**Background**

A company that fits out pot-plant nurseries needs a driverless rail vehicle. It carries plant benches along the centre aisle and exchanges them with the rows on both sides. Each one is fitted to one nursery, so row positions and heights must be settable on site. It comes with one 6 m length of track and whatever supplies it with power. Aisles run to 200 m.

**Goals**

- Carry one wet bench, 4,000 mm along the aisle by 1,600 mm, 500 kg.
- Travel at 0.8 m/s and stop within 0.5 m on a wet track (friction 0.3).
- Take a waiting bench aboard within 45 s. It rolls with about 250 N.
- Carry it at least 40 mm lower than it stands in the rows, to pass under the aisle's heating pipes.
- Work ten hours a day without charging breaks.

**Constraints**

- Row pipes: 48 or 51 mm diameter, tops 661 mm above the floor, 2,300 mm apart, ending 910 mm from the aisle's middle. The space under and between them is free for 400 mm.
- Bench wheels: flanges 54 mm apart and 10 mm deep; largest step 3 mm.
- Bench side beams: 30 mm wide, 80 mm high, undersides 40 mm above the pipes. A waiting bench's near beam has its inner face up to 230 mm past the pipe ends.
- Vehicle: at most 4,900 mm long, 1,200 mm high without a bench, and 700 kg empty.
- Concrete floor, humid air, fertiliser splashes; electrics on the vehicle to IP54.
- Supply: 400 V three-phase socket, 16 A.
- People walk the aisle: protective stops in two channels, to EN ISO 13849-1.
- Ten a year, middle price.
- The maker is a small machine builder with general metalworking and assembly. Outside firms supply castings, mouldings, extrusions, gears, sheet work, coatings and catalogue parts.

---

**1. What the bench and aisle ask**

The bench weighs 4.9 kN. I expect about 130 kg of lifting frame, so the lift sees (500 + 130) × 9.81 = 6.2 kN; I design for 8 kN. The empty cart is estimated at 650 kg (chassis 240, lift with its shafts and drive 205, the rest 205), or 1,150 kg loaded. Braking at 1.2 m/s² then needs 1,150 × 1.2 = 1,380 N at the wheels.

**2. One rail guides, one strip only carries**

Two flanged rails would have to keep their gauge along 200 m of concrete. Instead, the left wheels run on an 80 × 80 × 4 tube and the right ones on a flat strip, 150 × 5. Two pairs of acetal rollers straddle the tube with 1.25 mm a side, which passes the tube's tolerance and zinc.

The tube's top is 100 mm up. Left bearings stand on their plates and right bearings hang under theirs, so identical 47.6 mm pillow blocks give the 95 mm difference in axle height. The price is a rail that people can trip over. Where they cross, treads must slope up to it on both sides; room for the guide rollers, and for the floor sensors 35 mm up, has to be worked out.

**3. Both rear wheels must brake**

The rear wheels carry about half the weight. Wet, they pass 1,150 × 9.81 × 0.5 × 0.3 = 1,692 N loaded. Even with the centre of gravity 1 m up, braking takes off only 1,380 × 1 / 3.1 × 0.3 = 134 N. One wheel alone would pass 846 N, short of 1,380 N. A cardan shaft therefore ties the two rear axles. A 0.75 kW brake gearmotor gives 110 N m / 0.125 m = 880 N at 0.8 m/s; its 1,600 N peak covers braking.

At the track's ends the loaded cart brings ½ × 1,150 × 0.8² = 368 J, plus 1,600 N × 0.1 m = 160 J from the drive. Hydraulic buffers of 600 J take it.

**4. Power without charging**

At an assumed 0.5 kW average, ten hours need 5 kWh. At 30 Wh/kg a lead battery adds 167 kg and breaks the 700 kg limit. A trailing cable would have to follow 200 m. I choose an enclosed conductor line on posts, 195 mm at most into the free space under the left rows. A fork tows its collector with 20 mm of float each way.

**5. Rails that rise to the row**

Fixed rails can't carry the bench 40 mm lower. Four screw jacks would need synchronising, and hydraulics could drip oil. I use four cranks of 25 mm throw on two lengthwise shafts tied by a 12B chain, so all corners rise together by 50 mm.

- Torque: 8 kN × 0.025 m = 200 N m, against 280 N m rated.
- The rails are 40 × 60 × 4 tube. At 40 mm wide they fit between flanges 54 apart, and what stands beside them stays 15 mm below their tops.
- A loaded rail end sinks by an estimated 3.7 mm. The cranks take a bench at 150°, where the empty rails are level with the row, and give one at 180°, where the loaded rails are.
- Each shaft is a 60.3 × 4 tube with 30 mm stubs. An estimated reversing moment of 390 N m over 9,340 mm³ gives 42 MPa at the welds, which is why they lie on the large diameter. The 30 mm stubs beside them see about 390 N m / 2,650 mm³ = 147 MPa, without torsion and the keyways' notches; fatigue has to be worked out with both, then tested.
- Front posts run in vee rollers. Rear posts run on plain ones with 15 mm of freedom each way along the aisle, so weld errors can't jam the lift.

**6. Fetching a bench from 1.1 m away**

Friction wheels on wet aluminium, at 0.15, would need 250 / 0.15 = 1.7 kN of pressure. One finger would need about 1.9 m of travel. I use a 1,400 mm bar with three fingers 650 mm apart and a stroke of 530 mm each way. The end fingers reach 1,180 mm, and the bench comes in three pulls.

A 75 mm radius pinion gives 59 / 0.075 = 787 N at 0.19 m/s. Each finger turns about the line of pull, so its lugs take the thrust and its 12 N m drive only swings it. Flat, the fingers lie 20 mm below the rail tops; raised, they stand 68 mm above, behind a beam 40 mm up.

Past its stroke the bar has 15 mm free before a rubber buffer stops it.

**7. Holding the bench**

Stainless pawls swing up at both ends of both rails, with buffers 1,620 mm apart. An estimated 3 kN at a 120 mm lever bends the section at the pin bore. In a pawl 30 mm wide that would be 360 N m / 2,100 mm³ = 171 MPa, and annealed 304 yields near 210 MPa. This margin is thin, so the pawls are 40 mm wide: (40 − 16) × 30² / 6 = 3,600 mm³ gives 100 MPa. The same couple puts 360 N m / 0.043 m = 8.4 kN on each of the pin's two bushes. Over 16 × 12 mm that is 44 MPa, too much for plastic, so they are bronze. The fingers use the same bush.

**8. Most of the rest stays under the bench**

The chassis is mainly 60 × 100 × 4 tube. The cabinet lies on its back, with its lid at 603 mm, under the rail tops at 615. It opens only with no bench aboard. The beacon and one of the stop buttons stand on masts at the rear end. The beacon's mast is cranked, so its arm passes above the scanner's window and under the bench.

**9. People in the aisle**

A laser scanner looks each way; contact edges serve at creep speed. From 0.8 m/s the cart needs 0.8² / 2.4 = 0.27 m, about 0.36 m with reaction. Scanners, edges, buttons and end switches go in two channels to a safety controller, which removes torque and closes the brakes.

**10. Leads that must move**

Most cables to the rear run in trays under the frame. Free bows take the lift's stroke, and a spiral cord feeds the fingers. The supply is 400 V through a 10 A breaker.

**Making ten a year**

No part earns a casting or mould at this volume.

- Tubes: sawn, with mitres at the frame corners; the chassis is drilled after welding.
- Most plates and brackets: laser cut from S235. Holes for the bearings' bolts are tapped after welding, so distortion doesn't move them.
- Covers and cabinet: 1.5 mm sheet, folded.
- Pusher bar and bed: milled after welding, each with a shoulder that lines up the linear guide.
- Wheel and pinion shafts and lift stubs: turned, keywayed and ground. The 16 mm shafts of fingers and pawls: bright stainless bar. Rack and pinion: cut by a gear shop.
- Chassis painted; track and lift frame galvanised.
- Bought: wheels, bearings, gearmotors, cardan shaft, chain, linear guide, buffers and all electrics.

**Putting it together**

1. Anchor the track and hang the conductor line.
2. Weld, drill and paint the chassis; fit wheel sets, drive and guide rollers.
3. Set it on the track and connect the collector.
4. Fit lift shafts, chain and case, then the wheel covers.
5. Build the lift frame with stops and pusher, lower it between the uprights, and fit rods and rollers.
6. Add cabinet, bumpers, scanners and masts, lay the cables, and hang the cabinet's lid last.
7. Set the end switches, test every stop, and teach the rows and the two lift heights.

For service, the rail scrapers slide down as they wear, and the lift rollers are reset by eccentrics.

**Check against the brief**

- 500 kg bench: drives met by calculation; pawls with their pins and bushes to be tested, and lift stubs too, once their fatigue is worked out.
- 0.8 m/s: 61 rpm / 60 × π × 0.25 m = 0.80 m/s, met. Stop within 0.5 m: 0.36 m calculated, to be tested wet.
- Aboard in 45 s: 3.84 m of pusher travel takes 20 s, two lift moves 7 s, finger and stop turns about 8 s; 35 s, met.
- Carried 40 mm lower: 46 mm, met.
- Ten hours without charging: fed by the line throughout, met.
- Row positions and heights settable: positions met by teaching; heights by teaching only downward, by up to 6 mm, since giving a bench already takes the top of the stroke and 40 mm of lowering must remain. For higher rows the tie rods' ends must be screwed out: 3 mm at each end lifts the rails by 6 mm and leaves 19 mm of thread.
- Row fit: 10 mm gap at the rail ends, met. The bar goes at most 338 mm into the row's free 400 mm, met. Stopping within the flanges' 7 mm of play a side: to be tested. Step of 3 mm: missed by the estimated sag. A rail end sinks about 3.4 mm below the row on taking; under a light bench it stands up to 4 mm above on giving. Lift heights for each load have to be worked out.
- Length 4,390 of 4,900 mm and height 1,078 of 1,200 mm: met. Mass 650 kg: estimated, to be weighed.
- IP54: to be tested on the cabinet and the 24 V drives, and to be confirmed for the scanners, contact edges and beacon; missed by the collector, which is IP23 like the conductor line it runs in. Will the buyer accept that, since the collector needs an open slot?
- Humid air and fertiliser: open; the linear guide and chain are bare steel, and their protection must be chosen.
- 16 A socket: 10 A breaker, met. Two-channel stops: to be tested, once their performance level to EN ISO 13849-1 is worked out.
- Safety of people in the aisle: missed. They can trip over the rail, the scanners don't find someone lying down, and the lift can pinch a hand.
- 6 m of track: met. 200 m: missed, since joints that carry wheels, guide rollers and collector from one length to the next have to be worked out.
- Price: not costed.

Weak spots:

- The lowered rails pass 12 mm above the upper rollers, a pinch point while it runs. Skirts on the rails must close it off over the whole stroke; room for them past the rollers' bolts, which stand 15 mm out from the rail, and past the rear rail's leads has to be worked out.
- The scanners see nothing below about 330 mm. They must come down to scan below 200 mm and find someone lying there; their view past bumper and rail has to be worked out.
- The button's mast and pendant hide a few degrees from the rear scanner, until it scans below them.
- The beacon overhangs the bench's end by 12 mm, where it can strike tall plants. Will the buyer keep them back? If not, the mast's arm must grow by more than that.

**Four changes still to draw**

The model that follows doesn't yet have the treads, lower scanners, skirts and rail joints. The first three hold up its release, and the joints any track longer than 6 m.

design.py (build123d, millimetres) builds the pieces and their assembly, and ends with product, the parts list, where each made piece names the folder of its shop programs. Its other words: bodies: what moves as one, the first standing still; joins: how the copies of a body hold; joints: a tree, each at 0 in the pose drawn; stops: copies that meet at the end of a range; loops: pins that close a linkage; couples: gears, screws, belts and cables; followers: pushed along until they touch; cables: drawn only; order: each copy with the way it comes from, and how far; show: about six seconds of the product at work; stands: false if it is held, hung or bolted down; mounted: what a wall, door or bench holds; along: threaded on before the wire is fixed; carries: the load of its use; yearly: how many are made in a year; spec: the ratings, loads, sizes and flows of such a product; drives: what moves each axis; tools: tool points with their payload. Part 1 of 6:

FILE: design.py
"""Greenhouse bench transfer cart, on one 6 m length of its track.

x runs across the aisle, y along it, z up; y = 0 is the cabinet's front wall.
The cart travels along y, lifts its two bench rails, and draws a bench aboard from either side with a pusher bar.
"""
import math
from collections import defaultdict, namedtuple
from contextlib import contextmanager

from build123d import *


UP, DOWN, LEFT, RIGHT, FRONT, BACK = (0, 0, 1), (0, 0, -1), (-1, 0, 0), (1, 0, 0), (0, -1, 0), (0, 1, 0)
SIDES = (-1, 1)
ON = (Align.CENTER, Align.CENTER, Align.MIN)
CUT = Mode.SUBTRACT

Tube = namedtuple("Tube", "w h wall r")
Drill = namedtuple("Drill", "at along d depth kind", defaults=["plain"])  # kind: plain, tap, blind tap, ream, or nut for a rivet nut
Pillow = namedtuple("Pillow", "bore height length bolts foot hub body rim ring short seat outer grub end")
Key = namedtuple("Key", "w h length sunk")  # DIN 6885 A; sunk: the keyway's depth in the shaft
Gearbox = namedtuple("Gearbox", "bore key radius width offset")
Motor = namedtuple("Motor", "radius length")
RivetNut = namedtuple("RivetNut", "hole head length thread")  # length: once it is set
RIVET_NUTS = {5: RivetNut(7, 9, 11.5, 7.5), 8: RivetNut(11, 13, 14.5, 10.5)}  # countersunk, for walls too thin to tap

# ---------------------------------------------------------------- sizes: track
TRACK_Y, TRACK_LENGTH = -1750, 6000  # one stock length of an aisle of up to 200 m
GUIDE_X, STRIP_X = -560, 510
GUIDE_TUBE = Tube(80, 80, 4, 8)  # EN 10219 hollow sections here and below
STRIP_W, STRIP_T = 150, 5
CAM_X, CAM_W, CAM_LENGTH = -245, 100, 1670  # the strip over which the cart creeps
LIMIT_LEAD = 100  # a cam at each end trips that end's final limit switch this far before the buffer
LIMIT_CAM, LIMIT_TOE, LIMIT_RAMP = (280, 50, 20), 15, 30  # heights over the floor; long enough for the buffer's whole stroke
BRACKET_LEG, BRACKET_T, BRACKET_HOLE = 50, 5, 30
BRACKET_YS = (-1180, -170, 40, 1050, 2060, 3070, 4080)
CAM_FOOT, CAM_FOOT_OFFSET, CAM_ANCHOR = (LIMIT_CAM[0] + 20, 70, BRACKET_T), 20, 110  # the cam stands to one side of its middle, the anchors to the other
PACKER = (60, 50, 20)  # under the rail at each bracket: it takes the wheel loads, the bracket only the side loads
MARKER_X, MARKER_FOOT, MARKER_BAR, MARKER_FOOT_Y, MARKER_PIN = -365, (150, 40, 5), (40, 220, 10), -10, 58
END_PLATE_H, END_PLATE_T, BUFFER_Z = 158, 15, 138
BUFFER_D, BUFFER_L, BUFFER_FLANGE, BUFFER_STROKE, BUFFER_ROD, BUFFER_HEAD = 45, 170, (64, 10), 100, 20, (36, 15)
BUFFER_BOLTS = [(x, y) for x in (-23, 23) for y in (-23, 23)]
BUFFER_REACH = BUFFER_FLANGE[1] + BUFFER_STROKE + BUFFER_HEAD[1]
LINE_X, LINE_Z, LINE, LINE_WALL, LINE_SLOT = -870, 205, (56, 80), 5, 11  # the conductor line: its middle, underside and section
SHOE = 20  # from its middle to the copper
LINE_LIP = (32, 13, 2)  # the lips under its slot: across both, depth, thickness
FEED, FEED_SLEEVE, FEED_GLAND, PLUG_D, PLUG_L, PLUG_OUT = (76, 100, 120), 30, (0, -80, 80), 60, 130, 100  # its end feed
PIPE_D, PIPE_WALL, PIPE_Z, HANGER_YS = 33.7, 2.6, 350, range(-1300, 4200, 1800)  # the pipe from which it hangs
STAND_X, STAND_YS, STAND_H, STAND_FOOT, STAND_ANCHOR = -1005, range(-1650, 4000, 1800), 460, (200, 80, BRACKET_T), 75
STAND_ARM, STAND_CLAMP_Z, STAND_SLOT = (80, 8, 45, 60), 40, (25, 9)  # the arm's width, thickness, reach past the pipe, and height at the post
U_BOLT, POST_BOLT = (21, 37), (28.2, 45)  # from the middle to a leg, and to the legs' ends

# ---------------------------------------------------------------- sizes: running gear
WHEEL_R, WHEEL_W, WHEEL_HUB, WHEEL_Y = 125, 60, 64, 510
WHEEL_SPACER = (42.4, 3.2, 10)  # keeps the hub 4 clear of the pillow blocks' feet
UCP207 = Pillow(35, 47.6, 167, 127, 18, 45.4, 33, 46.1, 42.9, 17.5, 72, 20, 8, 7)  # wheel bearings
UCP206 = Pillow(30, 42.9, 165, 121, 17, 41.1, 31, 39.7, 38.1, 15.9, 62, 19, 6, 5)  # lift bearings
PILLOW_X, PILLOW_W, PILLOW_BOLT = 60, 48, 14
WHEEL_KEY, FLANGE_KEY, LONG_KEY, SHORT_KEY = Key(10, 8, 63, 5), Key(10, 8, 40, 5), Key(8, 7, 63, 4), Key(8, 7, 25, 4)
SHAFT_PLAY = 0.02  # off every turned shaft that slides into an H7 bore
WHEEL_SHAFT_L = 180
PLATE_W, PLATE_T, PLATE_WINDOW = 210, 15, (70, 250)  # wheel plates
GUIDE_ROLLER_D, GUIDE_ROLLER_H, GUIDE_ROLLER_Z, GUIDE_ROLLER_Y = 50, 30, 66, 120
GUIDE_GAP = 1.25  # a side: passes the widest galvanised tube that EN 10219 allows, 82.2 over its convex faces
GUIDE_SLOT = (19, 13)  # each roller is set to the rail in this slot
BEARING_BORE, BEARING_D, BEARING_W, BEARING_GRIP = 12, 32, 10, 0.1  # 6201-2RS
ROLLER_LIP, ROLLER_LIP_D = 10, 28
SPACER_D, SPACER_NOSE, SPACER_NOSE_L, SPACER_BORE = 30, 17, 12, 12.5
HOLDER_W, HOLDER_H, HOLDER_T, HOLDER_LAP = 90, 88, 15, 25  # it strikes the buffer, and laps on to the end member
SCRAPER_H, SCRAPER_T, SCRAPER_X, SCRAPER_Z, CLAMP_T = 52, 10, 30, 139, 3

# ---------------------------------------------------------------- sizes: chassis
MID = 2060  # the cart's middle; its rear end repeats the front
FRAME_TUBE, NOSE_TUBE, UPRIGHT_TUBE = Tube(60, 100, 4, 6), Tube(60, 60, 4, 6), Tube(50, 50, 3, 5)
MIDDLE_TUBE = Tube(60, 40, 4, 6)  # low, to pass under the pusher's motor
FRAME_Z = STRIP_T + WHEEL_R + UCP207.height  # underside
DECK_Z = FRAME_Z + FRAME_TUBE.h
GUIDE_TOP = FRAME_Z + UCP207.height - WHEEL_R
SIDE_X = 750  # centre lines of the members
END_Y, BAY_Y, LIFT_MEMBER_Y = 330, 690, 980
CROSS_LENGTH = 2 * SIDE_X - FRAME_TUBE.w
NOSE_X, NOSE_LENGTH, NOSE_Y = -25, 850, 15
NOSE_Z = DECK_Z - NOSE_TUBE.h / 2
FRAME_FRONT = END_Y - FRAME_TUBE.w / 2
UPRIGHT_X, UPRIGHT_Y, UPRIGHT_H = 745, 936, 260
SHEET = 1.5  # covers and cabinet
WHEEL_DECK, KERB_CORNER = (-130, 115, 340, 35), 12  # left and right of the wheel's middle, length, height of the kerb
DECK_SCREWS = [(x, y) for x in (-112, 97) for y in (-162, 162)]
HOOD_W, HOOD_L, HOOD_H, HOOD_FOOT = 80, 270, 84, 18
DUCT_X, DUCT_TOP, DUCT_END, DUCT_FOOT, DUCT_SCREW_X = (328, 388), 481, 760, 28, 404
DUCT_BOLTS, DUCT_EYE_D, RESISTOR_AT, RESISTOR_L = [(405, 303), (405, 369)], 26, (500, 420), 200
TRAY_X, TRAY_W, TRAY_H, TRAY_LIP, TRAY_Y = 112, 270, 55, 25, (800, MID - 1)  # two lengths
TRAY_SCREW_X = [TRAY_X + s * (TRAY_W / 2 + 14) for s in SIDES]
SENSOR_PLATE, SENSOR_Z = (190, 205, 4), 35  # 20 over the row marker and 30 over the creep strip
# A roller lever switch for each end. Its cam lifts the roller 20: the contacts open at 5, are forced open at 12, and the lever ends at 37
LIMIT_XS, LIMIT_Z, LIMIT_BODY, LIMIT_HEAD, LIMIT_GLAND = (300, 370), 90, (40, 42, 90), 32, 112
LEVER_L, LEVER_ROLLER, LEVER_OUT, LEVER_TRIP, LEVER_END = 50, (20, 12), 34, 25, 75
LIMIT_SCREWS, LIMIT_SLOT, SWITCH_NOTCH = [(-15, 25), (15, 25)], (15.5, 5.5), (275, 101)  # set 5 up or down; the plate's corner over the levers
COLLECTOR_Y, COLLECTOR_ARM, COLLECTOR_BOLTS, COLLECTOR_NECK = 2420, (130, 120, 155, 6), 35, 76
COLLECTOR_Z = LINE_Z + LINE_WALL + 3 - COLLECTOR_NECK
TOW_PIN, TOW_FLOAT = 16, 20  # the collector runs on its own wheels; its pin floats this far each way in the arm's fork
FORK_Z = COLLECTOR_Z - TOW_FLOAT - COLLECTOR_ARM[3]

# ---------------------------------------------------------------- sizes: scanner, bumper, masts
BACKPLATE_X, BACKPLATE_Y, BACKPLATE_Z, BACKPLATE_T = (392, 805), 150, (244, 403), 8
SCANNER_X, SCANNER_Z, SCANNER = 602, 258, (155, 156, 185)
SCANNER_Y = BACKPLATE_Y - 4  # its back
EAR_Z, EAR_H, EAR_T, EAR_LEGS, EAR_BOLT_X, EAR_PITCH, EAR_SCREW_Y, EAR_SCREW_PITCH, EAR_CORNER = 355, 80, 3, (38, 50), 23, 50, 34, 24, 14
PLUG_HOOD = (120, 60, 80)
SHELF_AT, SHELF, BOX_SCREWS = (656, 369), (84, 100, 4), [(-26, -26), (26, 26)]
JUNCTION_AT, JUNCTION, JUNCTION_SCREWS, JUNCTION_SEAT = (605, 317), (190, 75, 56), [(-84, -26), (84, 26)], 13  # the terminal box behind the plate
DUCT_EYE = (BACKPLATE_Y + BACKPLATE_T + JUNCTION[2] / 2, JUNCTION_AT[1])  # in line with its gland
HUB_SCREW, HUB_SEAT = 72, 11  # the screws of the boxes on the lift frame: from the middle, and under the head
BUMPER_L, BUMPER_Z, CHANNEL, EDGE_OUT = 1570, 240, (45, 60, 4), 60
BUMPER_Y = NOSE_Y - NOSE_TUBE.w / 2
BUMPER_BOLTS, EDGE_SCREWS, EDGE_SCREW_OUT, EDGE_LEAD_X = (-380, -140, 100, 340), (-680, 0, 680), 45, 698
MAST_TUBE, MAST_FOOT, MAST_PAD_T, MAST_BOLT, MAST_CAP = Tube(40, 40, 2, 4), (104, 48, 10), 12, 39, (84, 4)
MAST_Z = DECK_Z + MAST_PAD_T  # both masts rise over the rear nose, behind the 4 m bench
BEACON_X, BEACON_Z, MAST_STOP_X, MAST_STOP_Z = -375, 885, 310, 960
# The beacon's mast is cranked: its leg stands behind the rear scanner, and its arm passes over the scanner's plane and under the bench
MAST_ARM_Z, MAST_ARM_L = 500, END_Y - NOSE_Y
CONTROL_PLATE, CONTROL_Z, CONTROL_BOX, HOLSTER = (90, 80, 4), 480, (68, 150, 50), (80, 10, 3)  # the pendant, and its holder's height, back and wall
ANTENNA_TAB, ANTENNA_OUT, ANTENNA_Z, ANTENNA_L = (24, 96, 3), 72, 865, 180  # behind the beacon, above the bench

# ---------------------------------------------------------------- sizes: cabinet
CABINET_X, CABINET_W, CABINET_H, LID_H, LID_GAP, LID_INSET, RIM = -55, 760, 300, 15, 2, 2, 15
FOOT_D, FOOT_H, FOOT_DX, FOOT_YS = 40, 25, 350, (25, BAY_Y)
CABINET_Z = DECK_Z + FOOT_H
WALL_H = CABINET_H - LID_H - LID_GAP
VENT_DX, VENT_Z, VENT, VENT_HOLE, ISOLATOR = 252, 147, 102, 88, 72
HINGE_DX, HINGE_OUT, HINGE_Z, HINGE_SCREW, LID_OPEN = 250, 8, 287, 16, 90
STAY_X, STAY_LOW, STAY_HIGH, STAY_L, STAY_STROKE, STAY_EYE = 349, (713, 26), (608, 257), 425, 180, 6  # gas springs: their pins in y and z
STAY_T, STAY_EAR, STAY_FOOT, STIFFENER = 3, 10, 21, (640, 22, 25)
EARTH_FLOOR, EARTH_LID, EARTH_X = (240, 738), (270, 700), 300  # earth studs: in the cabinet, under its lid, on the chassis
LOCK_DX, LOCK_Y = 250, 45
PANEL_W, PANEL_T, PANEL_Z, STUD_D, DIN_LENGTH, DIN_YS, DIN_SCREWS = 670, 2.5, 15, 310, 660, (190, 400, 610), (-310, 0, 310)
DIN_TOP = CABINET_Z + PANEL_Z + PANEL_T + 7.5
GLAND_Z = 430
GLANDS = {"left eye": -376, "row sensor": -340, "cam sensor": -304, "lift motor": -268, "lift encoder": -232, "travel motor": 0, "travel encoder": 36,
          "pusher motor": 80, "pusher encoder": 116, "supply": 152, "lift frame": 188, "rear": 224, "right eye": 260}
UPPER_GLAND_Z, UPPER_GLANDS = 475, {"rear cam sensor": -10, "antenna": 26, "rear limit": 62, "front limit": 98, "stops": 134, "fingers": 170, "earth": 206,
                                    "resistor": 242, "front": 278}
GLAND_PLACES = [(x, GLAND_Z) for x in GLANDS.values()] + [(x, UPPER_GLAND_Z) for x in UPPER_GLANDS.values()]

# ---------------------------------------------------------------- sizes: lift
# The bench's wheels are made for row pipes of 48.3 or 51, with flanges 54 apart and 10 deep
RAIL_TUBE, RAIL_LENGTH, RAIL_Y, RAIL_TOP = Tube(40, 60, 4, 6), 1800, 910, 615
RAIL_UNDER, RAIL_FRONT, RAIL_BACK = RAIL_TOP - RAIL_TUBE.h, RAIL_Y - RAIL_TUBE.w / 2, RAIL_Y + RAIL_TUBE.w / 2
RAIL_NOSE_L, RAIL_NOSE_TAPER = 20, 20  # leads the flanges on
RAIL_TUBE_L = RAIL_LENGTH - 2 * RAIL_NOSE_L
FLANGE_ROOM = RAIL_TOP - 15  # nothing beside a rail stands higher
POST_X, POST_D, POST_WALL, POST_L, POST_CAP = 634, 48.3, 3.2, 286, (56, 56, 4)
POST_TOP = RAIL_UNDER - POST_CAP[2]
ROLLER_X, ROLLER_ZS, ROLLER_D, ROLLER_W, ROLLER_ROOT, ROLLER_BORE, ROLLER_VEE = 678, (345, 518), 50, 39.6, 36, 24.15, 30
ECCENTRIC, JOURNAL_D, JOURNAL_L, ECCENTRIC_HEAD = 2, 24, 40, (30, 8)  # each roller is set to its post by an eccentric
LUG_T, ROLLER_LUG, ROD_LUG_W, SADDLE = 20, (60, 40), 56, (80, 60, 8)
# Only the front posts run in vee rollers. The rear ones run on plain rollers, and are free by 15 each way along the aisle
ROLLER_GAP = 0.1
PLAIN_ROLLER_D = 2 * (ROLLER_X - POST_X - ROLLER_GAP) - POST_D
ROLLER_SHIM = (36, 13, 3)  # also cut thinner, in steps of 0.5, and stacked from 0.5 to 6: it sets each vee to its post along the aisle
JOURNAL_Y = RAIL_Y + JOURNAL_L / 2
LUG_Y = JOURNAL_Y + ROLLER_SHIM[2]
CHAIN_PITCH, CHAIN_ROLLER, SPROCKET_TEETH, CHAIN_SPAN = 19.05, 12.07, 16, 49  # 12B-1
SPROCKET_R = CHAIN_PITCH / 2 / math.sin(math.pi / SPROCKET_TEETH)
CRANK_X = CHAIN_PITCH * CHAIN_SPAN / 2
PAD = (180, PILLOW_W, 15)
CRANK_Z = DECK_Z + PAD[2] + UCP206.height
CRANK_Y, CRANK_D, CRANK_T, THROW = RAIL_Y + 14, 80, 30, 25
# The rails' ends sink under a bench. The cranks take one at this angle, where the empty rails lie level with the row's pipes,
# and give one at the top of their stroke, where the loaded rails do
TAKE_ANGLE = 150
ROD_TOP, ROD_END_L, ROD_L = 523, 64, 130
LIFT_BOX_Y = 1100
CHAIN_Y = 2 * MID - LIFT_BOX_Y
# Each lift shaft is a tube with a stub welded into each end. The bending reverses with every bench, by 390 N m: the welds lie
# on the large diameter, where that is 42 MPa
TORQUE_TUBE, STUB_Y, STUB_SEAT, STUB_FILLET = (60.3, 4), CRANK_Y + 1, 270, 12
STUB_COLLAR, SPIGOT = (60, 12), (52, 40)  # the spigot goes into the tube's raw bore, and backs the weld
STUB_L = STUB_SEAT + STUB_FILLET + STUB_COLLAR[1] + SPIGOT[1]
TORQUE_TUBE_L = 2 * (MID - STUB_Y - STUB_L + SPIGOT[1])
STUB_KEYWAYS = [(CRANK_Y + 17 - STUB_Y, SHORT_KEY), (LIFT_BOX_Y - STUB_Y, LONG_KEY)]
# The whole chain runs in a closed case, 20 clear of it, whose two like halves meet at the shafts' axes
GUARD, GUARD_LIP, GUARD_EYE, GUARD_BRACKET, GUARD_BRACKET_YS = (1140, 90, 80), 32, 40, (30, 6), (-35, 72, 145)
GUARD_SCREW_X, GUARD_SCREW_Y, GUARD_FOOT_SCREW = GUARD[0] / 2 + 18, 22, 12
TIE_TUBE, TIE_X, TIE_TOP, HANGER = Tube(60, 60, 3, 5), 250, 515, (76, 155, 8)
TIE_LENGTH = 2 * (MID - RAIL_BACK - HANGER[2])
EYE_X, EYE, EYE_BRACKET = 877, (50, 30, 58), (150, 62, 3)
EYE_Y = RAIL_Y - 55  # outside the rail
# Five sensors on the rear rail look up at the bench: one in the middle, one 10 inside each stop's buffer, and one 4 beyond each end
# of the rail, and pass under the row pipes
BENCH_SENSOR_XS, BENCH_SENSOR_OUT, SENSOR_TAB, SENSOR_TAB_Z, END_TAB_Z = (-800, 0, 800), 27, (44, 46, 3), 575, 525
RAIL_HUB_X, RAIL_HUB_Z, RAIL_CLIP_XS = 200, 580, (-700, -450, -200, 450, 700)  # their box and leads, as seen from the rear

# ---------------------------------------------------------------- sizes: pusher and stops
BAR_TUBE, BAR_LENGTH, BAR_Z, STROKE = Tube(100, 50, 6, 9), 1400, 580, 530  # EN 10210: its wall is thick enough to tap
BAR_UNDER = BAR_Z - BAR_TUBE.h / 2
SEAT_DEEP = 1  # bar and bed are straightened after welding, and then milled this deep, up to a shoulder
BAR_SEAT = BAR_UNDER + SEAT_DEEP
BED_X, BED_YS, BED_T, BED_WINDOW, BED_HUB_Y, BED_BOLT_YS = 275, (-55, 130), 12, (120, -14), 112, (0, 100)
BED_SEAT_X, BED_SEAT_R = 110, 12
WAY_Y, WAY_W, WAY_SCREWS, CARRIAGE_X, CARRIAGE_L, CARRIAGE_W = 22, 20, range(-660, 661, 60), 61, 78, 63  # size 20 profile rail
BAR_SHOULDER, BED_SHOULDER = WAY_Y + WAY_W / 2, WAY_Y + CARRIAGE_W / 2
CARRIAGE_SCREWS = [(x, y) for x in (-20, 20) for y in (-26.5, 26.5)]
# Past its stroke the bar runs free, until a rubber buffer on its back meets a block on the bed; the rail is longer still
OVERTRAVEL, WAY_SPARE = 15, 50
PUSHER_END, WAY_LENGTH = STROKE + OVERTRAVEL, 2 * (STROKE + WAY_SPARE + CARRIAGE_X + CARRIAGE_L / 2)
END_BLOCK, BED_STOP, BED_STOP_BOLT, BED_STOP_Y, BAR_BUFFER_Z = (50, 20, 40), (60, 30, 50), 15, 72, 560
MODULE, PINION_TEETH, BACKLASH, RACK_Y, RACK_W, RACK_GAPS = 2.5, 60, 0.2, -30, 25, 147
RACK_LENGTH, RACK_SCREWS = 1160, (-540, -180, 180, 540)
RACK_PITCH, PINION_R = math.pi * MODULE, MODULE * PINION_TEETH / 2
PINION_Z = BAR_SEAT - RACK_W + MODULE - PINION_R
PINION_HUB_D, PINION_HUB_L, PINION_SHAFT_Y = 60, 20, (-64, 106)
PUSHER_BOX_Y, PUSHER_TILT, MOTOR_PLATE = 40, 20, (110, 8, 56)
PINION_KEYWAYS = [(RACK_Y - 8, SHORT_KEY), (PUSHER_BOX_Y, LONG_KEY)]
PIN_D, CROSS_PIN = 16, 5
SWING_FOOT, SWING_SCREWS = 32, [(y, z) for y in (-31, 31) for z in (-18, 18)]  # the 24 V worm drives
DRIVE_PAD, SHIM_T = (80, 48, 8), 1  # the shim lines a drive up with its bushes
SWING_SEAT = SWING_FOOT + SHIM_T
SWING_KEY = Key(5, 5, 40, 3)  # slides in the drive's hollow shaft, so that the bench's thrust goes into the lugs alone
FINGER_TUBE, FINGER_SPAN, FINGER_X, FINGER_DRIVE_X, FINGER_SHAFT_X = Tube(60, 30, 2, 4), (-22, 103), 650, 90, (-46, 130)
FINGER_Y = -BAR_TUBE.w / 2 - DRIVE_PAD[2] - SWING_SEAT
FINGER_LUG, FINGER_LUG_X, BAR_HUB_X = (32, 12), FINGER_TUBE.w / 2 + 1.5, 396
BUSH_D, BUSH_GRIP = 18, 0.06
# A stop at each end of each rail swings up about x, wholly outside the bench's 1600, and bears its thrust in its lugs
STOP_X, STOP_Y, STOP_Z, STOP_DRIVE_X = 845, RAIL_BACK + DRIVE_PAD[2] + SWING_SEAT, 572, 560
PAWL_W, PAWL_T, PAWL_SPAN, PAWL_REACH, STOP_BUFFER = 40, 30, (-16, 138), 120, (30, 20)
PAWL_THREAD = 22  # for the buffer's stud
STOP_LUG_X, STOP_PIN_X = PAWL_T / 2 + 1.5, (STOP_DRIVE_X - 40, STOP_X + PAWL_T / 2 + 16)

# ---------------------------------------------------------------- sizes: gearmotors
TRAVEL_BOX, LIFT_BOX, PUSHER_BOX = Gearbox(35, WHEEL_KEY, 70, 110, 130), Gearbox(30, LONG_KEY, 72, 140, 63), Gearbox(25, LONG_KEY, 55, 90, 50)
IEC80, IEC71, BRAKE_L, ENCODER_L, MOTOR_NECK = Motor(78, 210), Motor(68, 190), 90, 45, 26
FACE_BOLTS = [(42.5 * math.cos(math.radians(a)), 42.5 * math.sin(math.radians(a))) for a in range(45, 360, 90)]  # M8 on a circle of 85
TRAVEL_BOX_X = 190  # from the wheel's middle
# A cardan shaft, flange size 90, ties the two rear wheels, whose axles lie at different heights, so that both drive and brake
FLANGE_D, FLANGE_T, FLANGE_HUB, FLANGE_L, FLANGE_SCREW = 90, 12, 54, 50, 32
FLANGE_BOLTS = [(37.25 * math.cos(math.radians(a)), 37.25 * math.sin(math.radians(a))) for a in range(45, 360, 90)]  # M8 on a circle of 74.5
DRIVE_FLANGE_X, DRIVEN_FLANGE_X = 322, 142  # their faces, from their wheels' middles
YOKE_T, YOKE_REACH, YOKE_EAR, YOKE_SPAN, TRUNNION_D = 8, 40, 30, (22, 33), 16
DRIVE_SHAFT_X, DRIVEN_SHAFT_X = [(-WHEEL_SHAFT_L / 2, face - 2) for face in (DRIVE_FLANGE_X, DRIVEN_FLANGE_X)]
ARM_T, ARM_R, ARM_EYE, ARM_END_R, ARM_BUSH, ARM_LUG, ARM_PIN_Z = 8, 56, 54, 24, (25, 32), (48, 12), DECK_Z + 72
WHEEL_Z = GUIDE_TOP + WHEEL_R
CARDAN_ENDS = (GUIDE_X + DRIVE_FLANGE_X + YOKE_REACH, WHEEL_Z), (STRIP_X - DRIVEN_FLANGE_X - YOKE_REACH, STRIP_T + WHEEL_R)  # its joints in x and z
CARDAN_L = math.dist(*CARDAN_ENDS)
# each torque arm's pin, from its gearbox's shaft, and the side of the arm on which its lug stands
ARMS = {"Travel": (186, ARM_PIN_Z - WHEEL_Z, 1), "Lift": (250, ARM_PIN_Z - CRANK_Z, -1)}


def rear(y):
    """The place at the rear end that answers to y at the front."""
    return 2 * MID - y


# ================================================================ features that many pieces share
def block(xs, ys, zs, mode=Mode.ADD):
    """A box between two values on each axis."""
    with Locations((sum(xs) / 2, sum(ys) / 2, sum(zs) / 2)):
        Box(abs(xs[1] - xs[0]), abs(ys[1] - ys[0]), abs(zs[1] - zs[0]), mode=mode)


def peg(at, along, d, length, mode=Mode.ADD):
    """A cylinder that starts at a point."""
    with Locations(Plane(at, z_dir=along).location):
        Cylinder(d / 2, length, align=ON, mode=mode)


def drill(holes):
    for hole in holes:
        if hole.kind == "nut":
            size = RIVET_NUTS[hole.d]
            peg(hole.at, hole.along, size.hole, hole.depth, CUT)
            with Locations(Plane(hole.at, z_dir=hole.along).location):
                Cone(size.head / 2, size.hole / 2, (size.head - size.hole) / 2, align=ON, mode=CUT)
        else:
            peg(hole.at, hole.along, hole.d, hole.depth, CUT)


def wall_hole(tube, x, side, d, kind="nut", across=0):
    """A hole through one wall of a tube that lies along x; side is the way that this wall faces."""
    at = (x, across, side[2] * tube.h / 2) if side[2] else (x, side[1] * tube.w / 2, across)
    return Drill(at, tuple(-v for v in side), d, tube.wall + 1, kind)


def plate_holes(points, d, thickness, kind="tap"):
    return [Drill((x, y, thickness), DOWN, d, thickness, kind) for x, y in points]


def sawn_tube(tube, length, holes=(), mitres=(0, 0)):
    """Box section along x, centred; length is taken on the centre line."""
    with BuildPart() as part:
        with BuildSketch(Plane.YZ):
            RectangleRounded(tube.w, tube.h, tube.r)
            RectangleRounded(tube.w - 2 * tube.wall, tube.h - 2 * tube.wall, tube.r - tube.wall, mode=CUT)
        extrude(amount=length / 2 + tube.w, both=True)
        for end, mitre in zip(SIDES, mitres):
            split(bisect_by=Plane((end * length / 2, 0, 0), z_dir=(-end, end * math.tan(math.radians(mitre)), 0)))
        drill(holes)
    return part.part


def flat_plate(width, length, thickness, holes=(), corner=3):
    """A cut plate that lies on z = 0, centred in x and y."""
    with BuildPart() as part:
        with BuildSketch():
            RectangleRounded(width, length, corner) if corner else Rectangle(width, length)
        extrude(amount=thickness)
        drill(holes)
    return part.part


def bend_radius(thickness):
    return thickness if thickness < 6 else 1.5 * thickness


def folded(plane, points, thickness):
    """The section of a folded sheet: points run along one face, and the metal lies to their left."""
    ways = [(Vector(b) - Vector(a)).normalized() for a, b in zip(points, points[1:])]
    lefts = [way.rotate(Axis.Z, 90) for way in ways]
    shifts = [lefts[0], *(a + b for a, b in zip(lefts, lefts[1:])), lefts[-1]]
    near, far = [Vector(p) for p in points], [Vector(p) + s * thickness for p, s in zip(points, shifts)]
    with BuildSketch(plane, mode=Mode.PRIVATE) as section:
        with BuildLine():
            Polyline(*near, *reversed(far), close=True)
        make_face()
        for k, (a, b) in enumerate(zip(ways, ways[1:]), 1):
            inner, outer = (far[k], near[k]) if a.cross(b).Z > 0 else (near[k], far[k])
            fillet(section.vertices().sort_by_distance(outer)[0], bend_radius(thickness) + thickness)
            fillet(section.vertices().sort_by_distance(inner)[0], bend_radius(thickness))
    return section.sketch


def sawn_pipe(d, wall, length):
    """Round tube that stands on z = 0."""
    with BuildPart() as pipe:
        with BuildSketch():
            Circle(d / 2)
            Circle(d / 2 - wall, mode=CUT)
        extrude(amount=length)
    return pipe.part


def across_y(y):
    """A plane for sketches in x and z, from which they are extruded toward -y."""
    return Plane.XZ.offset(-y)


def turned(profile):
    """A piece turned about z from its half section of (radius, z) points."""
    with BuildPart() as part:
        with BuildSketch(Plane.XZ):
            with BuildLine():
                Polyline(*profile, close=True)
            make_face()
        revolve(axis=Axis.Z)
    return part.part


def keyed_shaft(d, span, keyways, edge):
    """A shaft along x, with its keyways on top."""
    with BuildPart() as shaft:
        peg((span[0], 0, 0), RIGHT, d, span[1] - span[0])
        if edge:
            chamfer(shaft.edges().filter_by(GeomType.CIRCLE), edge)
        for x, key in keyways:
            with BuildSketch(Plane.XY.offset(round(d) / 2 - key.sunk)):
                with Locations((x, 0)):
                    SlotOverall(key.length, key.w)
            extrude(amount=key.h, mode=CUT)
    return shaft.part


def keyway_top(bore, key):
    """How far a hub's keyway reaches from the axis."""
    return bore / 2 - key.sunk + key.h + 0.3


# ================================================================ track
def make_guide_rail():
    return sawn_tube(GUIDE_TUBE, TRACK_LENGTH)


def make_running_strip():
    return flat_plate(TRACK_LENGTH, STRIP_W, STRIP_T, corner=0)


def make_creep_strip():
    return flat_plate(CAM_LENGTH, CAM_W, STRIP_T, corner=0)


RAIL_BRACKET_HOLES = plate_holes([(0, BRACKET_HOLE)], 11, BRACKET_T, "plain")


def make_rail_bracket():
    with BuildPart() as bracket:
        with BuildSketch(Plane.YZ):
            Rectangle(BRACKET_LEG, BRACKET_T, align=Align.MIN)
            Rectangle(BRACKET_T, BRACKET_LEG, align=Align.MIN)
        extrude(amount=BRACKET_LEG / 2, both=True)
        drill(RAIL_BRACKET_HOLES)
    return bracket.part


def make_rail_packer():
    return flat_plate(*PACKER, corner=0)


def make_marker_foot():
    return flat_plate(*MARKER_FOOT, plate_holes([(s * MARKER_PIN, 0) for s in SIDES], 6.6, MARKER_FOOT[2], "plain"))


def make_marker_bar():
    return flat_plate(*MARKER_BAR)


def make_limit_cam():
    """Stands on edge: x runs along the aisle from its toe, y up from the floor."""
    length, high, t = LIMIT_CAM
    ramp = (high - LIMIT_TOE) / math.tan(math.radians(LIMIT_RAMP))
    with BuildPart() as cam:
        with BuildSketch():
            Polygon((0, CAM_FOOT[2]), (length, CAM_FOOT[2]), (length, high), (ramp, high), (0, LIMIT_TOE), align=None)
        extrude(amount=t)
    return cam.part


CAM_ANCHORS = [(s * CAM_ANCHOR, CAM_FOOT_OFFSET) for s in SIDES]


def make_cam_foot():
    return flat_plate(*CAM_FOOT, plate_holes(CAM_ANCHORS, 11, CAM_FOOT[2], "plain"))


END_PLATE_Z = GUIDE_TOP - GUIDE_TUBE.h - 5 + END_PLATE_H / 2
END_PLATE_HOLES = plate_holes([(x, BUFFER_Z - END_PLATE_Z + y) for x, y in BUFFER_BOLTS], 8, END_PLATE_T)


def make_end_plate():
    drain = plate_holes([(0, 25 - END_PLATE_H / 2)], 20, END_PLATE_T, "plain")
    seat = plate_holes([(0, BUFFER_Z - END_PLATE_Z)], BUFFER_D + 1, END_PLATE_T, "plain")
    return flat_plate(GUIDE_TUBE.w + 10, END_PLATE_H, END_PLATE_T, END_PLATE_HOLES + drain + seat, 6)


def make_carrier_pipe():
    return sawn_pipe(PIPE_D, PIPE_WALL, TRACK_LENGTH)


def make_stand_post():
    return sawn_pipe(POST_D, POST_WALL, STAND_H - STAND_FOOT[2])


def make_stand_foot():
    return flat_plate(*STAND_FOOT, plate_holes([(-STAND_ANCHOR, 0), (STAND_ANCHOR, 0)], 11, STAND_FOOT[2], "plain") + plate_holes([(0, 0)], 20, STAND_FOOT[2], "plain"))


def make_stand_arm():
    """Clamped to the post, which stands at the origin. The line is set to the track here: in height on the post, sideways in the slots."""
    (width, t, past, high), reach, back = STAND_ARM, LINE_X - STAND_X, POST_D / 2
    with BuildPart() as arm:
        extrude(folded(Plane.XZ, [(back, high), (back, 0), (reach + past, 0)], t), amount=width / 2, both=True)
        with BuildSketch():
            with Locations(*[(reach + s * U_BOLT[0], 0) for s in SIDES]):
                SlotOverall(*STAND_SLOT)
        extrude(amount=t, mode=CUT)
        for s in SIDES:
            peg((back, s * POST_BOLT[0], STAND_CLAMP_Z), RIGHT, 9, t, CUT)
    return arm.part


# ================================================================ chassis
MITRED = (45, -45)
FOOT_XS = [CABINET_X + s * FOOT_DX for s in SIDES]
DECK_XS, DECK_OFF = sorted({GUIDE_X + x for x, _ in DECK_SCREWS}), WHEEL_Y - END_Y - DECK_SCREWS[1][1]
DRAIN = [wall_hole(FRAME_TUBE, -100, DOWN, 8, "plain")]
TRAY_HOLES = [wall_hole(FRAME_TUBE, x, DOWN, 5) for x in TRAY_SCREW_X]
PAD_CLEARANCES = [wall_hole(FRAME_TUBE, s * CRANK_X + t * UCP206.bolts / 2, UP, 16, "plain") for s in SIDES for t in SIDES]
FRONT_MEMBER_HOLES = DRAIN + [wall_hole(FRAME_TUBE, x, UP, 5, across=DECK_OFF) for x in DECK_XS] + [wall_hole(FRAME_TUBE, DUCT_SCREW_X, UP, 5)]
REAR_MEMBER_HOLES = DRAIN + [wall_hole(FRAME_TUBE, -x, UP, 5, across=DECK_OFF) for x in DECK_XS]
CABINET_MEMBER_HOLES = (DRAIN + [wall_hole(FRAME_TUBE, x, UP, 5, across=-DECK_OFF) for x in DECK_XS]
                        + [wall_hole(FRAME_TUBE, DUCT_SCREW_X, UP, 5)] + [wall_hole(FRAME_TUBE, x, UP, 8) for x in FOOT_XS])
DRIVE_MEMBER_HOLES = DRAIN + [wall_hole(FRAME_TUBE, x, UP, 5, across=DECK_OFF) for x in DECK_XS]
FRONT_LIFT_MEMBER_HOLES = DRAIN + TRAY_HOLES + PAD_CLEARANCES
REAR_LIFT_MEMBER_HOLES = DRAIN + TRAY_HOLES + PAD_CLEARANCES + [wall_hole(FRAME_TUBE, s * GUARD_SCREW_X, UP, 5, across=t * GUARD_FOOT_SCREW) for s in SIDES for t in SIDES]
MIDDLE_MEMBER_HOLES = [wall_hole(MIDDLE_TUBE, x, DOWN, 5, across=s * 15) for x in TRAY_SCREW_X for s in SIDES] + [wall_hole(MIDDLE_TUBE, -100, DOWN, 8, "plain")]
SIDE_LENGTH = 2 * (MID - END_Y)
COLLECTOR_BOLT_UP = 12  # above the member's middle
RIGHT_MEMBER_HOLES = DRAIN
LEFT_MEMBER_HOLES = DRAIN + [wall_hole(FRAME_TUBE, MID - COLLECTOR_Y + s * COLLECTOR_BOLTS, FRONT, 8, across=COLLECTOR_BOLT_UP) for s in SIDES]


def make_left_member():
    return sawn_tube(FRAME_TUBE, SIDE_LENGTH, LEFT_MEMBER_HOLES, MITRED)


def make_right_member():
    return sawn_tube(FRAME_TUBE, SIDE_LENGTH, RIGHT_MEMBER_HOLES, MITRED)


def make_front_member():
    return sawn_tube(FRAME_TUBE, 2 * SIDE_X, FRONT_MEMBER_HOLES, MITRED)


def make_rear_member():
    return sawn_tube(FRAME_TUBE, 2 * SIDE_X, REAR_MEMBER_HOLES, MITRED)


def make_cabinet_member():
    return sawn_tube(FRAME_TUBE, CROSS_LENGTH, CABINET_MEMBER_HOLES)


def make_drive_member():
    return sawn_tube(FRAME_TUBE, CROSS_LENGTH, DRIVE_MEMBER_HOLES)


def make_middle_member():
    return sawn_tube(MIDDLE_TUBE, CROSS_LENGTH, MIDDLE_MEMBER_HOLES)


def make_front_lift_member():
    return sawn_tube(FRAME_TUBE, CROSS_LENGTH, FRONT_LIFT_MEMBER_HOLES)


def make_rear_lift_member():
    return sawn_tube(FRAME_TUBE, CROSS_LENGTH, REAR_LIFT_MEMBER_HOLES)


BUMPER_HOLES = [wall_hole(NOSE_TUBE, x - NOSE_X, FRONT, 8, across=BUMPER_Z - NOSE_Z) for x in BUMPER_BOLTS] + [wall_hole(NOSE_TUBE, 0, DOWN, 8, "plain")]
FRONT_NOSE_HOLES = BUMPER_HOLES + [wall_hole(NOSE_TUBE, x - NOSE_X, UP, 8, across=FOOT_YS[0] - NOSE_Y) for x in FOOT_XS]
REAR_NOSE_HOLES = BUMPER_HOLES
NOSE_ARM_LENGTH, NOSE_ARM_MITRES = FRAME_FRONT - NOSE_Y, (45, 0)
UPRIGHT_HOLES = [wall_hole(UPRIGHT_TUBE, 15 - UPRIGHT_H / 2, UP, 6, "plain")]


def make_front_nose():
    return sawn_tube(NOSE_TUBE, NOSE_LENGTH, FRONT_NOSE_HOLES, MITRED)


def make_rear_nose():
    return sawn_tube(NOSE_TUBE, NOSE_LENGTH, REAR_NOSE_HOLES, MITRED)


def make_nose_arm():
    return sawn_tube(NOSE_TUBE, NOSE_ARM_LENGTH, mitres=NOSE_ARM_MITRES)


def make_gusset():
    """Braces the backplate against the end member; its x is the cart's y, its y the cart's z."""
    back, low = BACKPLATE_Y + BACKPLATE_T, BACKPLATE_Z[0] + BACKPLATE_T + bend_radius(BACKPLATE_T)
    with BuildPart() as gusset:
        with BuildSketch():
            Polygon((back, low), (FRAME_FRONT, FRAME_Z + 10), (FRAME_FRONT, DECK_Z - FRAME_TUBE.r), (back, BACKPLATE_Z[1] - 50), align=None)
        extrude(amount=BACKPLATE_T)
    return gusset.part


def make_upright():
    return sawn_tube(UPRIGHT_TUBE, UPRIGHT_H, UPRIGHT_HOLES)


LUG_X = UPRIGHT_X - UPRIGHT_TUBE.w / 2 - ROLLER_LUG[0] / 2
ROLLER_LUG_HOLES = plate_holes([(ROLLER_X - LUG_X, 0)], 12, LUG_T)
PILLOW_PAD_HOLES = plate_holes([(s * UCP206.bolts / 2, 0) for s in SIDES], PILLOW_BOLT, PAD[2])
PILLOW_BOLTS = [(s * PILLOW_X, t * (UCP207.bolts / 2 + 1)) for s in SIDES for t in SIDES]
GUIDE_ROLLER_X = (GUIDE_TUBE.w + GUIDE_ROLLER_D) / 2 + GUIDE_GAP
STRIP_PLATE_HOLES = plate_holes(PILLOW_BOLTS, PILLOW_BOLT, PLATE_T)
GUIDE_PLATE_HOLES = STRIP_PLATE_HOLES


def make_roller_lug():
    return flat_plate(*ROLLER_LUG, LUG_T, ROLLER_LUG_HOLES, 0)


def make_pillow_pad():
    return flat_plate(*PAD, PILLOW_PAD_HOLES)


def wheel_plate(length, holes, slots=()):
    with BuildPart() as plate:
        with BuildSketch():
            Rectangle(PLATE_W, length)
            RectangleRounded(*PLATE_WINDOW, 8, mode=CUT)
            for spot in slots:
                with Locations(spot):
                    SlotOverall(*GUIDE_SLOT, mode=CUT)
        extrude(amount=PLATE_T)
        drill(holes)
    return plate.part


def make_guide_plate():
    """Lies under two cross members; the left bearings stand on it."""
    return wheel_plate(BAY_Y - END_Y + FRAME_TUBE.w, GUIDE_PLATE_HOLES, [(s * GUIDE_ROLLER_X, GUIDE_ROLLER_Y) for s in SIDES])


def make_strip_plate():
    """Lies between two cross members; the right bearings hang under it."""
    return wheel_plate(BAY_Y - END_Y - FRAME_TUBE.w, STRIP_PLATE_HOLES)


HOLDER_Z = FRAME_Z + HOLDER_LAP - HOLDER_H / 2
SCRAPER_HOLDER_HOLES = plate_holes([(s * SCRAPER_X, SCRAPER_Z - HOLDER_Z) for s in SIDES], 6, HOLDER_T)
SCRAPER_MID = GUIDE_TOP + 1 + SCRAPER_H / 2


def make_scraper_holder():
    return flat_plate(HOLDER_W, HOLDER_H, HOLDER_T, SCRAPER_HOLDER_HOLES)


def make_scraper_clamp():
    return flat_plate(HOLDER_W, 22, CLAMP_T, plate_holes([(s * SCRAPER_X, 0) for s in SIDES], 6.6, CLAMP_T, "plain"))


def make_scraper():
    with BuildPart() as scraper:
        with BuildSketch():
            RectangleRounded(HOLDER_W, SCRAPER_H, 3)
            with Locations(*[(s * SCRAPER_X, SCRAPER_Z - SCRAPER_MID - 2) for s in SIDES]):
                SlotOverall(12, 7.2, rotation=90, mode=CUT)  # set down as it wears
        extrude(amount=SCRAPER_T)
    return scraper.part


SENSOR_PLATE_X, SENSOR_PLATE_Z = (MARKER_X + CAM_X) / 2, SENSOR_Z + SENSOR_PLATE[1] / 2
SENSOR_SCREW_ZS = (15, 40)
SENSOR_SCREWS = [(x, SENSOR_Z + z) for x in (MARKER_X, CAM_X) for z in SENSOR_SCREW_ZS]


def make_sensor_plate():
    return flat_plate(*SENSOR_PLATE, plate_holes([(x - SENSOR_PLATE_X, z - SENSOR_PLATE_Z) for x, z in SENSOR_SCREWS], 4.5, SENSOR_PLATE[2], "plain"), 6)


def make_switch_plate():
    """Carries the rear cam sensor and both limit switches; its x is the cart's, its y the cart's z."""
    w, h, t = SENSOR_PLATE
    with BuildPart() as plate:
        with BuildSketch():
            with Locations((-SENSOR_PLATE_X, SENSOR_PLATE_Z)):
                RectangleRounded(w, h, 6)
            with Locations(SWITCH_NOTCH):
                RectangleRounded(w, h, 6, align=(Align.MIN, Align.MAX), mode=CUT)
            with Locations(*[(-CAM_X, SENSOR_Z + z) for z in SENSOR_SCREW_ZS]):
                Circle(2.25, mode=CUT)
            with Locations(*[(x + dx, LIMIT_Z + dz) for x in LIMIT_XS for dx, dz in LIMIT_SCREWS]):
                SlotOverall(*LIMIT_SLOT, rotation=90, mode=CUT)
        extrude(amount=t)
    return plate.part


EAR_BOLTS = [(SCANNER_X + s * (SCANNER[0] / 2 + EAR_BOLT_X), EAR_Z + t * EAR_PITCH / 2) for s in SIDES for t in SIDES]
BACKPLATE_HOLES = ([Drill((x, BACKPLATE_Y, z), BACK, 8, BACKPLATE_T, "tap") for x, z in EAR_BOLTS]
                   + [Drill((JUNCTION_AT[0] - x, BACKPLATE_Y, JUNCTION_AT[1] + z), BACK, 5, BACKPLATE_T, "tap") for x, z in JUNCTION_SCREWS])


def make_backplate():
    """The scanner's upright plate, with a shelf folded forward under the scanner. Drawn in its place."""
    (x0, x1), (z0, z1), back = BACKPLATE_X, BACKPLATE_Z, BACKPLATE_Y + BACKPLATE_T
    arm = NOSE_X + (NOSE_LENGTH + NOSE_TUBE.w) / 2
    with BuildPart() as plate:
        extrude(folded(Plane.YZ.offset(x0), [(BUMPER_Y + 2, z0), (back, z0), (back, z1)], BACKPLATE_T), amount=x1 - x0, dir=RIGHT)
        block((x0, arm), (BUMPER_Y, back), (z0, DECK_Z), CUT)  # steps over the nose arm
        block((SCANNER_X - PLUG_HOOD[0] / 2 - 4, SCANNER_X + PLUG_HOOD[0] / 2 + 4), (BUMPER_Y, PLUG_HOOD[1] + 12), (z0, z0 + BACKPLATE_T), CUT)
        with BuildSketch(Plane.XY.offset(z0)):
            Polygon((x1 - 50, BUMPER_Y), (x1 + 1, BUMPER_Y), (x1 + 1, BACKPLATE_Y - 30), align=None)
        extrude(amount=BACKPLATE_T, mode=CUT)
        drill(BACKPLATE_HOLES + [Drill((x, BACKPLATE_Y, z), BACK, 9, BACKPLATE_T) for x, z in DUCT_BOLTS])
    return plate.part


def make_button_shelf():
    return flat_plate(*SHELF, plate_holes([(x, y + 10) for x, y in BOX_SCREWS], 4.5, SHELF[2], "plain"), 0)


def make_scanner_ear():
    """The flange lies on y = 0, the leg on x = 0 against the scanner."""
    with BuildPart() as ear:
        extrude(folded(Plane.XY, [(EAR_LEGS[0], 0), (0, 0), (0, -EAR_LEGS[1])], EAR_T), amount=EAR_H / 2, both=True)
        fillet(ear.edges().filter_by(Axis.Y).group_by(Axis.X)[-1], EAR_CORNER)
        for s in SIDES:
            peg((EAR_BOLT_X, 0, s * EAR_PITCH / 2), FRONT, 9, EAR_T, CUT)
            peg((0, -EAR_SCREW_Y, s * EAR_SCREW_PITCH / 2), RIGHT, 9, EAR_T, CUT)
    return ear.part


BUMPER_CHANNEL_HOLES = (plate_holes([(x, 0) for x in BUMPER_BOLTS], 9, CHANNEL[2], "plain")
                        + [Drill((x, CHANNEL[0] / 2, EDGE_SCREW_OUT), FRONT, 6.6, CHANNEL[0]) for x in EDGE_SCREWS]
                        + [Drill((EDGE_LEAD_X, -CHANNEL[0] / 2, EDGE_SCREW_OUT), BACK, 10, CHANNEL[2] + 1)])


def make_bumper_channel():
    """The back lies on z = 0; on the cart the legs point forward."""
    w, h, wall = CHANNEL
    with BuildPart() as channel:
        with BuildSketch(Plane.YZ):
            Rectangle(w, h, align=(Align.CENTER, Align.MIN))
            with Locations((0, wall)):
                Rectangle(w - 2 * wall, h, align=(Align.CENTER, Align.MIN), mode=CUT)
        extrude(amount=BUMPER_L / 2, both=True)
        drill(BUMPER_CHANNEL_HOLES)
    return channel.part


MAST_BASE = MAST_Z + MAST_FOOT[2]

MAST_LEG_L, BEACON_MAST_L, BUTTON_MAST_L = MAST_ARM_Z - MAST_BASE, BEACON_Z - MAST_CAP[1] - MAST_ARM_Z, MAST_STOP_Z - MAST_CAP[1] - MAST_BASE
MAST_LEG_MITRES, MAST_ARM_MITRES, BEACON_MAST_MITRES = (0, 45), (-45, -45), (45, 0)


def make_mast_leg():
    return sawn_tube(MAST_TUBE, MAST_LEG_L, mitres=MAST_LEG_MITRES)


def make_mast_arm():
    return sawn_tube(MAST_TUBE, MAST_ARM_L, mitres=MAST_ARM_MITRES)


def make_beacon_mast():
    return sawn_tube(MAST_TUBE, BEACON_MAST_L, mitres=BEACON_MAST_MITRES)


def make_button_mast():
    return sawn_tube(MAST_TUBE, BUTTON_MAST_L)


MAST_PAD_HOLES = plate_holes([(s * MAST_BOLT, 0) for s in SIDES], 8, MAST_PAD_T)


def make_mast_pad():
    return flat_plate(*MAST_FOOT[:2], MAST_PAD_T, MAST_PAD_HOLES)


def make_mast_foot():
    return flat_plate(*MAST_FOOT, plate_holes([(s * MAST_BOLT, 0) for s in SIDES], 9, MAST_FOOT[2], "plain") + plate_holes([(0, 0)], 16, MAST_FOOT[2], "plain"))


def make_mast_cap():
    w, t = MAST_CAP
    return flat_plate(w, w, t, plate_holes(BOX_SCREWS, 4.5, t, "plain") + plate_holes([(0, 0)], 16, t, "plain"), 8)


def make_control_plate():
    return flat_plate(*CONTROL_PLATE, plate_holes(BOX_SCREWS, 4.5, CONTROL_PLATE[2], "plain"))


def make_antenna_tab():
    """The antenna stands at the origin."""
    w, length, t = ANTENNA_TAB
    with BuildPart() as tab:
        with BuildSketch():
            with Locations((0, -w / 2)):
                RectangleRounded(w, length, 3, align=(Align.CENTER, Align.MIN))
            Circle(6.25, mode=CUT)
        extrude(amount=t)
    return tab.part


def make_collector_arm():
    """The fork that tows the collector. The upright leg lies on x = 0, the underside on z = 0."""
    reach, width, high, t = COLLECTOR_ARM
    root = LINE_X + SIDE_X + FRAME_TUBE.w / 2 + TOW_FLOAT
    with BuildPart() as arm:
        extrude(folded(Plane.XZ, [(-reach, 0), (0, 0), (0, high)], t), amount=width / 2, both=True)
        for s in SIDES:
            peg((0, s * COLLECTOR_BOLTS, FRAME_Z + FRAME_TUBE.h / 2 + COLLECTOR_BOLT_UP - FORK_Z), LEFT, 9, t, CUT)
        with BuildSketch():
            with Locations((root - reach / 2, 0)):
                SlotCenterToCenter(reach, TOW_PIN + 0.6)
        extrude(amount=t, mode=CUT)
    return arm.part


# ================================================================ covers
def make_wheel_deck():
    x0, x1, length, kerb = WHEEL_DECK
    with BuildPart() as deck:
        extrude(folded(Plane.XZ, [(x0, kerb), (x0, 0), (x1, 0)], SHEET), amount=length / 2, both=True)
        chamfer(deck.edges().filter_by(Axis.X).group_by(Axis.Z)[-1], KERB_CORNER)
        with BuildSketch():
            RectangleRounded(*PLATE_WINDOW, 5)
            with Locations(*DECK_SCREWS):
                Circle(2.75)
        extrude(amount=SHEET, mode=CUT)
    return deck.part


def make_wheel_hood():
    w, end, flat = HOOD_W / 2, HOOD_L / 2, 2 * SHEET
    with BuildPart() as hood:
        hat = [(w + HOOD_FOOT, SHEET), (w, SHEET), (w, HOOD_H), (-w, HOOD_H), (-w, SHEET), (-w - HOOD_FOOT, SHEET)]
        extrude(folded(Plane.XZ, hat, SHEET), amount=end - flat, both=True)
        extrude(folded(Plane.YZ, [(end, 1), (end, HOOD_H), (-end, HOOD_H), (-end, 1)], SHEET), amount=w - flat, both=True)
    return hood.part


def make_side_duct():
    """Covers the brake resistor and the cables beside the cabinet. Drawn in its place."""
    (x0, x1), y0, flat = DUCT_X, BACKPLATE_Y + BACKPLATE_T, 2 * SHEET
    with BuildPart() as duct:
        section = [(x1 + DUCT_FOOT, DECK_Z + SHEET), (x1, DECK_Z + SHEET), (x1, DUCT_TOP), (x0, DUCT_TOP)]
        extrude(folded(across_y(y0 + flat), section, SHEET), amount=DUCT_END - y0 - flat, dir=BACK)
        extrude(folded(Plane.YZ.offset(x0), [(y0 + 20, DUCT_TOP), (y0, DUCT_TOP), (y0, DECK_Z + 1)], SHEET), amount=x1 - x0 - flat, dir=RIGHT)
        block((x1 - flat, x1), (y0, y0 + SHEET), (DECK_Z + 1, DUCT_TOP - flat - 1))  # the front closes the corner
        for x, z in DUCT_BOLTS:
            block((x1, x + 14), (y0, y0 + SHEET), (z - 14, z + 14))  # tab behind the backplate
            peg((x, y0, z), BACK, 9, SHEET, CUT)
        peg((x1, *DUCT_EYE), LEFT, DUCT_EYE_D, SHEET, CUT)
        for y in (END_Y, BAY_Y):
            peg((DUCT_SCREW_X, y, DECK_Z), UP, 5.5, SHEET, CUT)
        for s in SIDES:
            peg((x1, RESISTOR_AT[0] + s * (RESISTOR_L / 2 - 20), RESISTOR_AT[1]), LEFT, 4.5, SHEET, CUT)
    return duct.part


TRAY_SCREW_Y = (LIFT_MEMBER_Y, MID - 15)


def make_cable_tray():
    """The lips' top faces lie on z = 0; y is the cart's."""
    w = TRAY_W / 2
    with BuildPart() as tray:
        hat = [(w + TRAY_LIP, 0), (w - SHEET, 0), (w - SHEET, SHEET - TRAY_H), (SHEET - w, SHEET - TRAY_H), (SHEET - w, 0), (-w - TRAY_LIP, 0)]
        extrude(folded(across_y(TRAY_Y[0]), hat, SHEET), amount=TRAY_Y[1] - TRAY_Y[0], dir=BACK)
        with BuildSketch(Plane.XY.offset(-SHEET)):
            with Locations(*[(x - TRAY_X, y) for x in TRAY_SCREW_X for y in TRAY_SCREW_Y]):
                Circle(2.75)
        extrude(amount=SHEET, mode=CUT)
        with BuildSketch(Plane.XY.offset(-TRAY_H)):
            with Locations((0, sum(TRAY_Y) / 2)):
                with GridLocations(76, 280, 3, 5):
                    SlotOverall(40, 8, rotation=90)  # drains, and slots for cable ties
        extrude(amount=SHEET, mode=CUT)
    return tray.part


GUARD_SCREWS = [(s * GUARD_SCREW_X, t * GUARD_SCREW_Y) for s in SIDES for t in SIDES]


def make_chain_guard():
    """Half of the chain's case, centred, with its rim on z = 0. The slits at its corners drain the lower one."""
    end, w, high, flat = GUARD[0] / 2, GUARD[1] / 2, GUARD[2], 2 * SHEET
    with BuildPart() as guard:
        hat = [(end + GUARD_LIP, SHEET), (end, SHEET), (end, high), (-end, high), (-end, SHEET), (-end - GUARD_LIP, SHEET)]
        extrude(folded(Plane.XZ, hat, SHEET), amount=w - flat, both=True)
        extrude(folded(Plane.YZ, [(w, 0), (w, high), (-w, high), (-w, 0)], SHEET), amount=end - flat, both=True)
        for s in SIDES:
            peg((s * CRANK_X, -w, 0), BACK, GUARD_EYE, 2 * w, CUT)
        drill(plate_holes(GUARD_SCREWS, 6, SHEET, "plain"))
    return guard.part


GUARD_BRACKET_TOP = CRANK_Z - SHEET - DECK_Z
GUARD_FOOT_YS = [LIFT_BOX_Y - LIFT_MEMBER_Y + s * GUARD_FOOT_SCREW for s in SIDES]
GUARD_BRACKET_HOLES = ([Drill((0, s * GUARD_SCREW_Y, GUARD_BRACKET_TOP), DOWN, 5, GUARD_BRACKET[1], "tap") for s in SIDES]
                       + plate_holes([(0, y) for y in GUARD_FOOT_YS], 5.5, GUARD_BRACKET[1], "plain"))


def guard_bracket_blank():
    (w, t), (tip, riser, toe) = GUARD_BRACKET, GUARD_BRACKET_YS
    with BuildPart() as blank:
        extrude(folded(Plane.YZ, [(toe, t), (riser, t), (riser, GUARD_BRACKET_TOP), (tip, GUARD_BRACKET_TOP)], t), amount=w / 2, both=True)
    return blank.part


def make_guard_bracket():
    """Its foot lies on z = 0; y = 0 is the chain's plane."""
    with BuildPart() as bracket:
        add(guard_bracket_blank())
        drill(GUARD_BRACKET_HOLES)
    return bracket.part


# ================================================================ cabinet: the origin is the middle of its lower front edge
def make_cabinet_shell():
    """Front, floor and rear wall in one piece, with the rim that the lid seals on."""
    w = CABINET_W
    with BuildPart() as shell:
        extrude(folded(Plane.YZ, [(RIM, WALL_H), (0, WALL_H), (0, 0), (w, 0), (w, WALL_H), (w - RIM, WALL_H)], SHEET), amount=w / 2 - SHEET, both=True)
        for s in SIDES:
            block((s * (w / 2 - RIM - 0.5), s * w / 2), (0, w), (WALL_H - 2 * SHEET - 1, WALL_H), CUT)  # room for the sides' rims
            for ys in ((0, SHEET), (w - SHEET, w)):  # the walls close the corners under them
                block((s * (w / 2 - RIM + 1), s * (w / 2 - 2 * SHEET)), ys, (WALL_H - 4 * SHEET, WALL_H - SHEET))
                block((s * (w / 2 - RIM + 1), s * (w / 2 - SHEET)), ys, (WALL_H - 4 * SHEET, WALL_H - 2 * SHEET))
        with BuildSketch(Plane.XZ):
            with Locations((-VENT_DX, VENT_Z), (VENT_DX, VENT_Z)):
                Rectangle(VENT_HOLE, VENT_HOLE)
            with Locations((0, VENT_Z)):
                Circle(11.25)  # 22 mm panel hole for the isolator
        extrude(amount=-SHEET, mode=CUT)
        with BuildSketch(across_y(w)):
            with Locations(*[(x - CABINET_X, z - CABINET_Z) for x, z in GLAND_PLACES]):
                Circle(10.1)  # M20 glands
            with Locations(*[(s * HINGE_DX + t * HINGE_SCREW, HINGE_Z - 28) for s in SIDES for t in SIDES]):
                Circle(3.2)  # M5 clinch nuts
        extrude(amount=SHEET, mode=CUT)
        drill(plate_holes([(s * FOOT_DX, y) for s in SIDES for y in FOOT_YS], 9, SHEET, "plain"))
    return shell.part
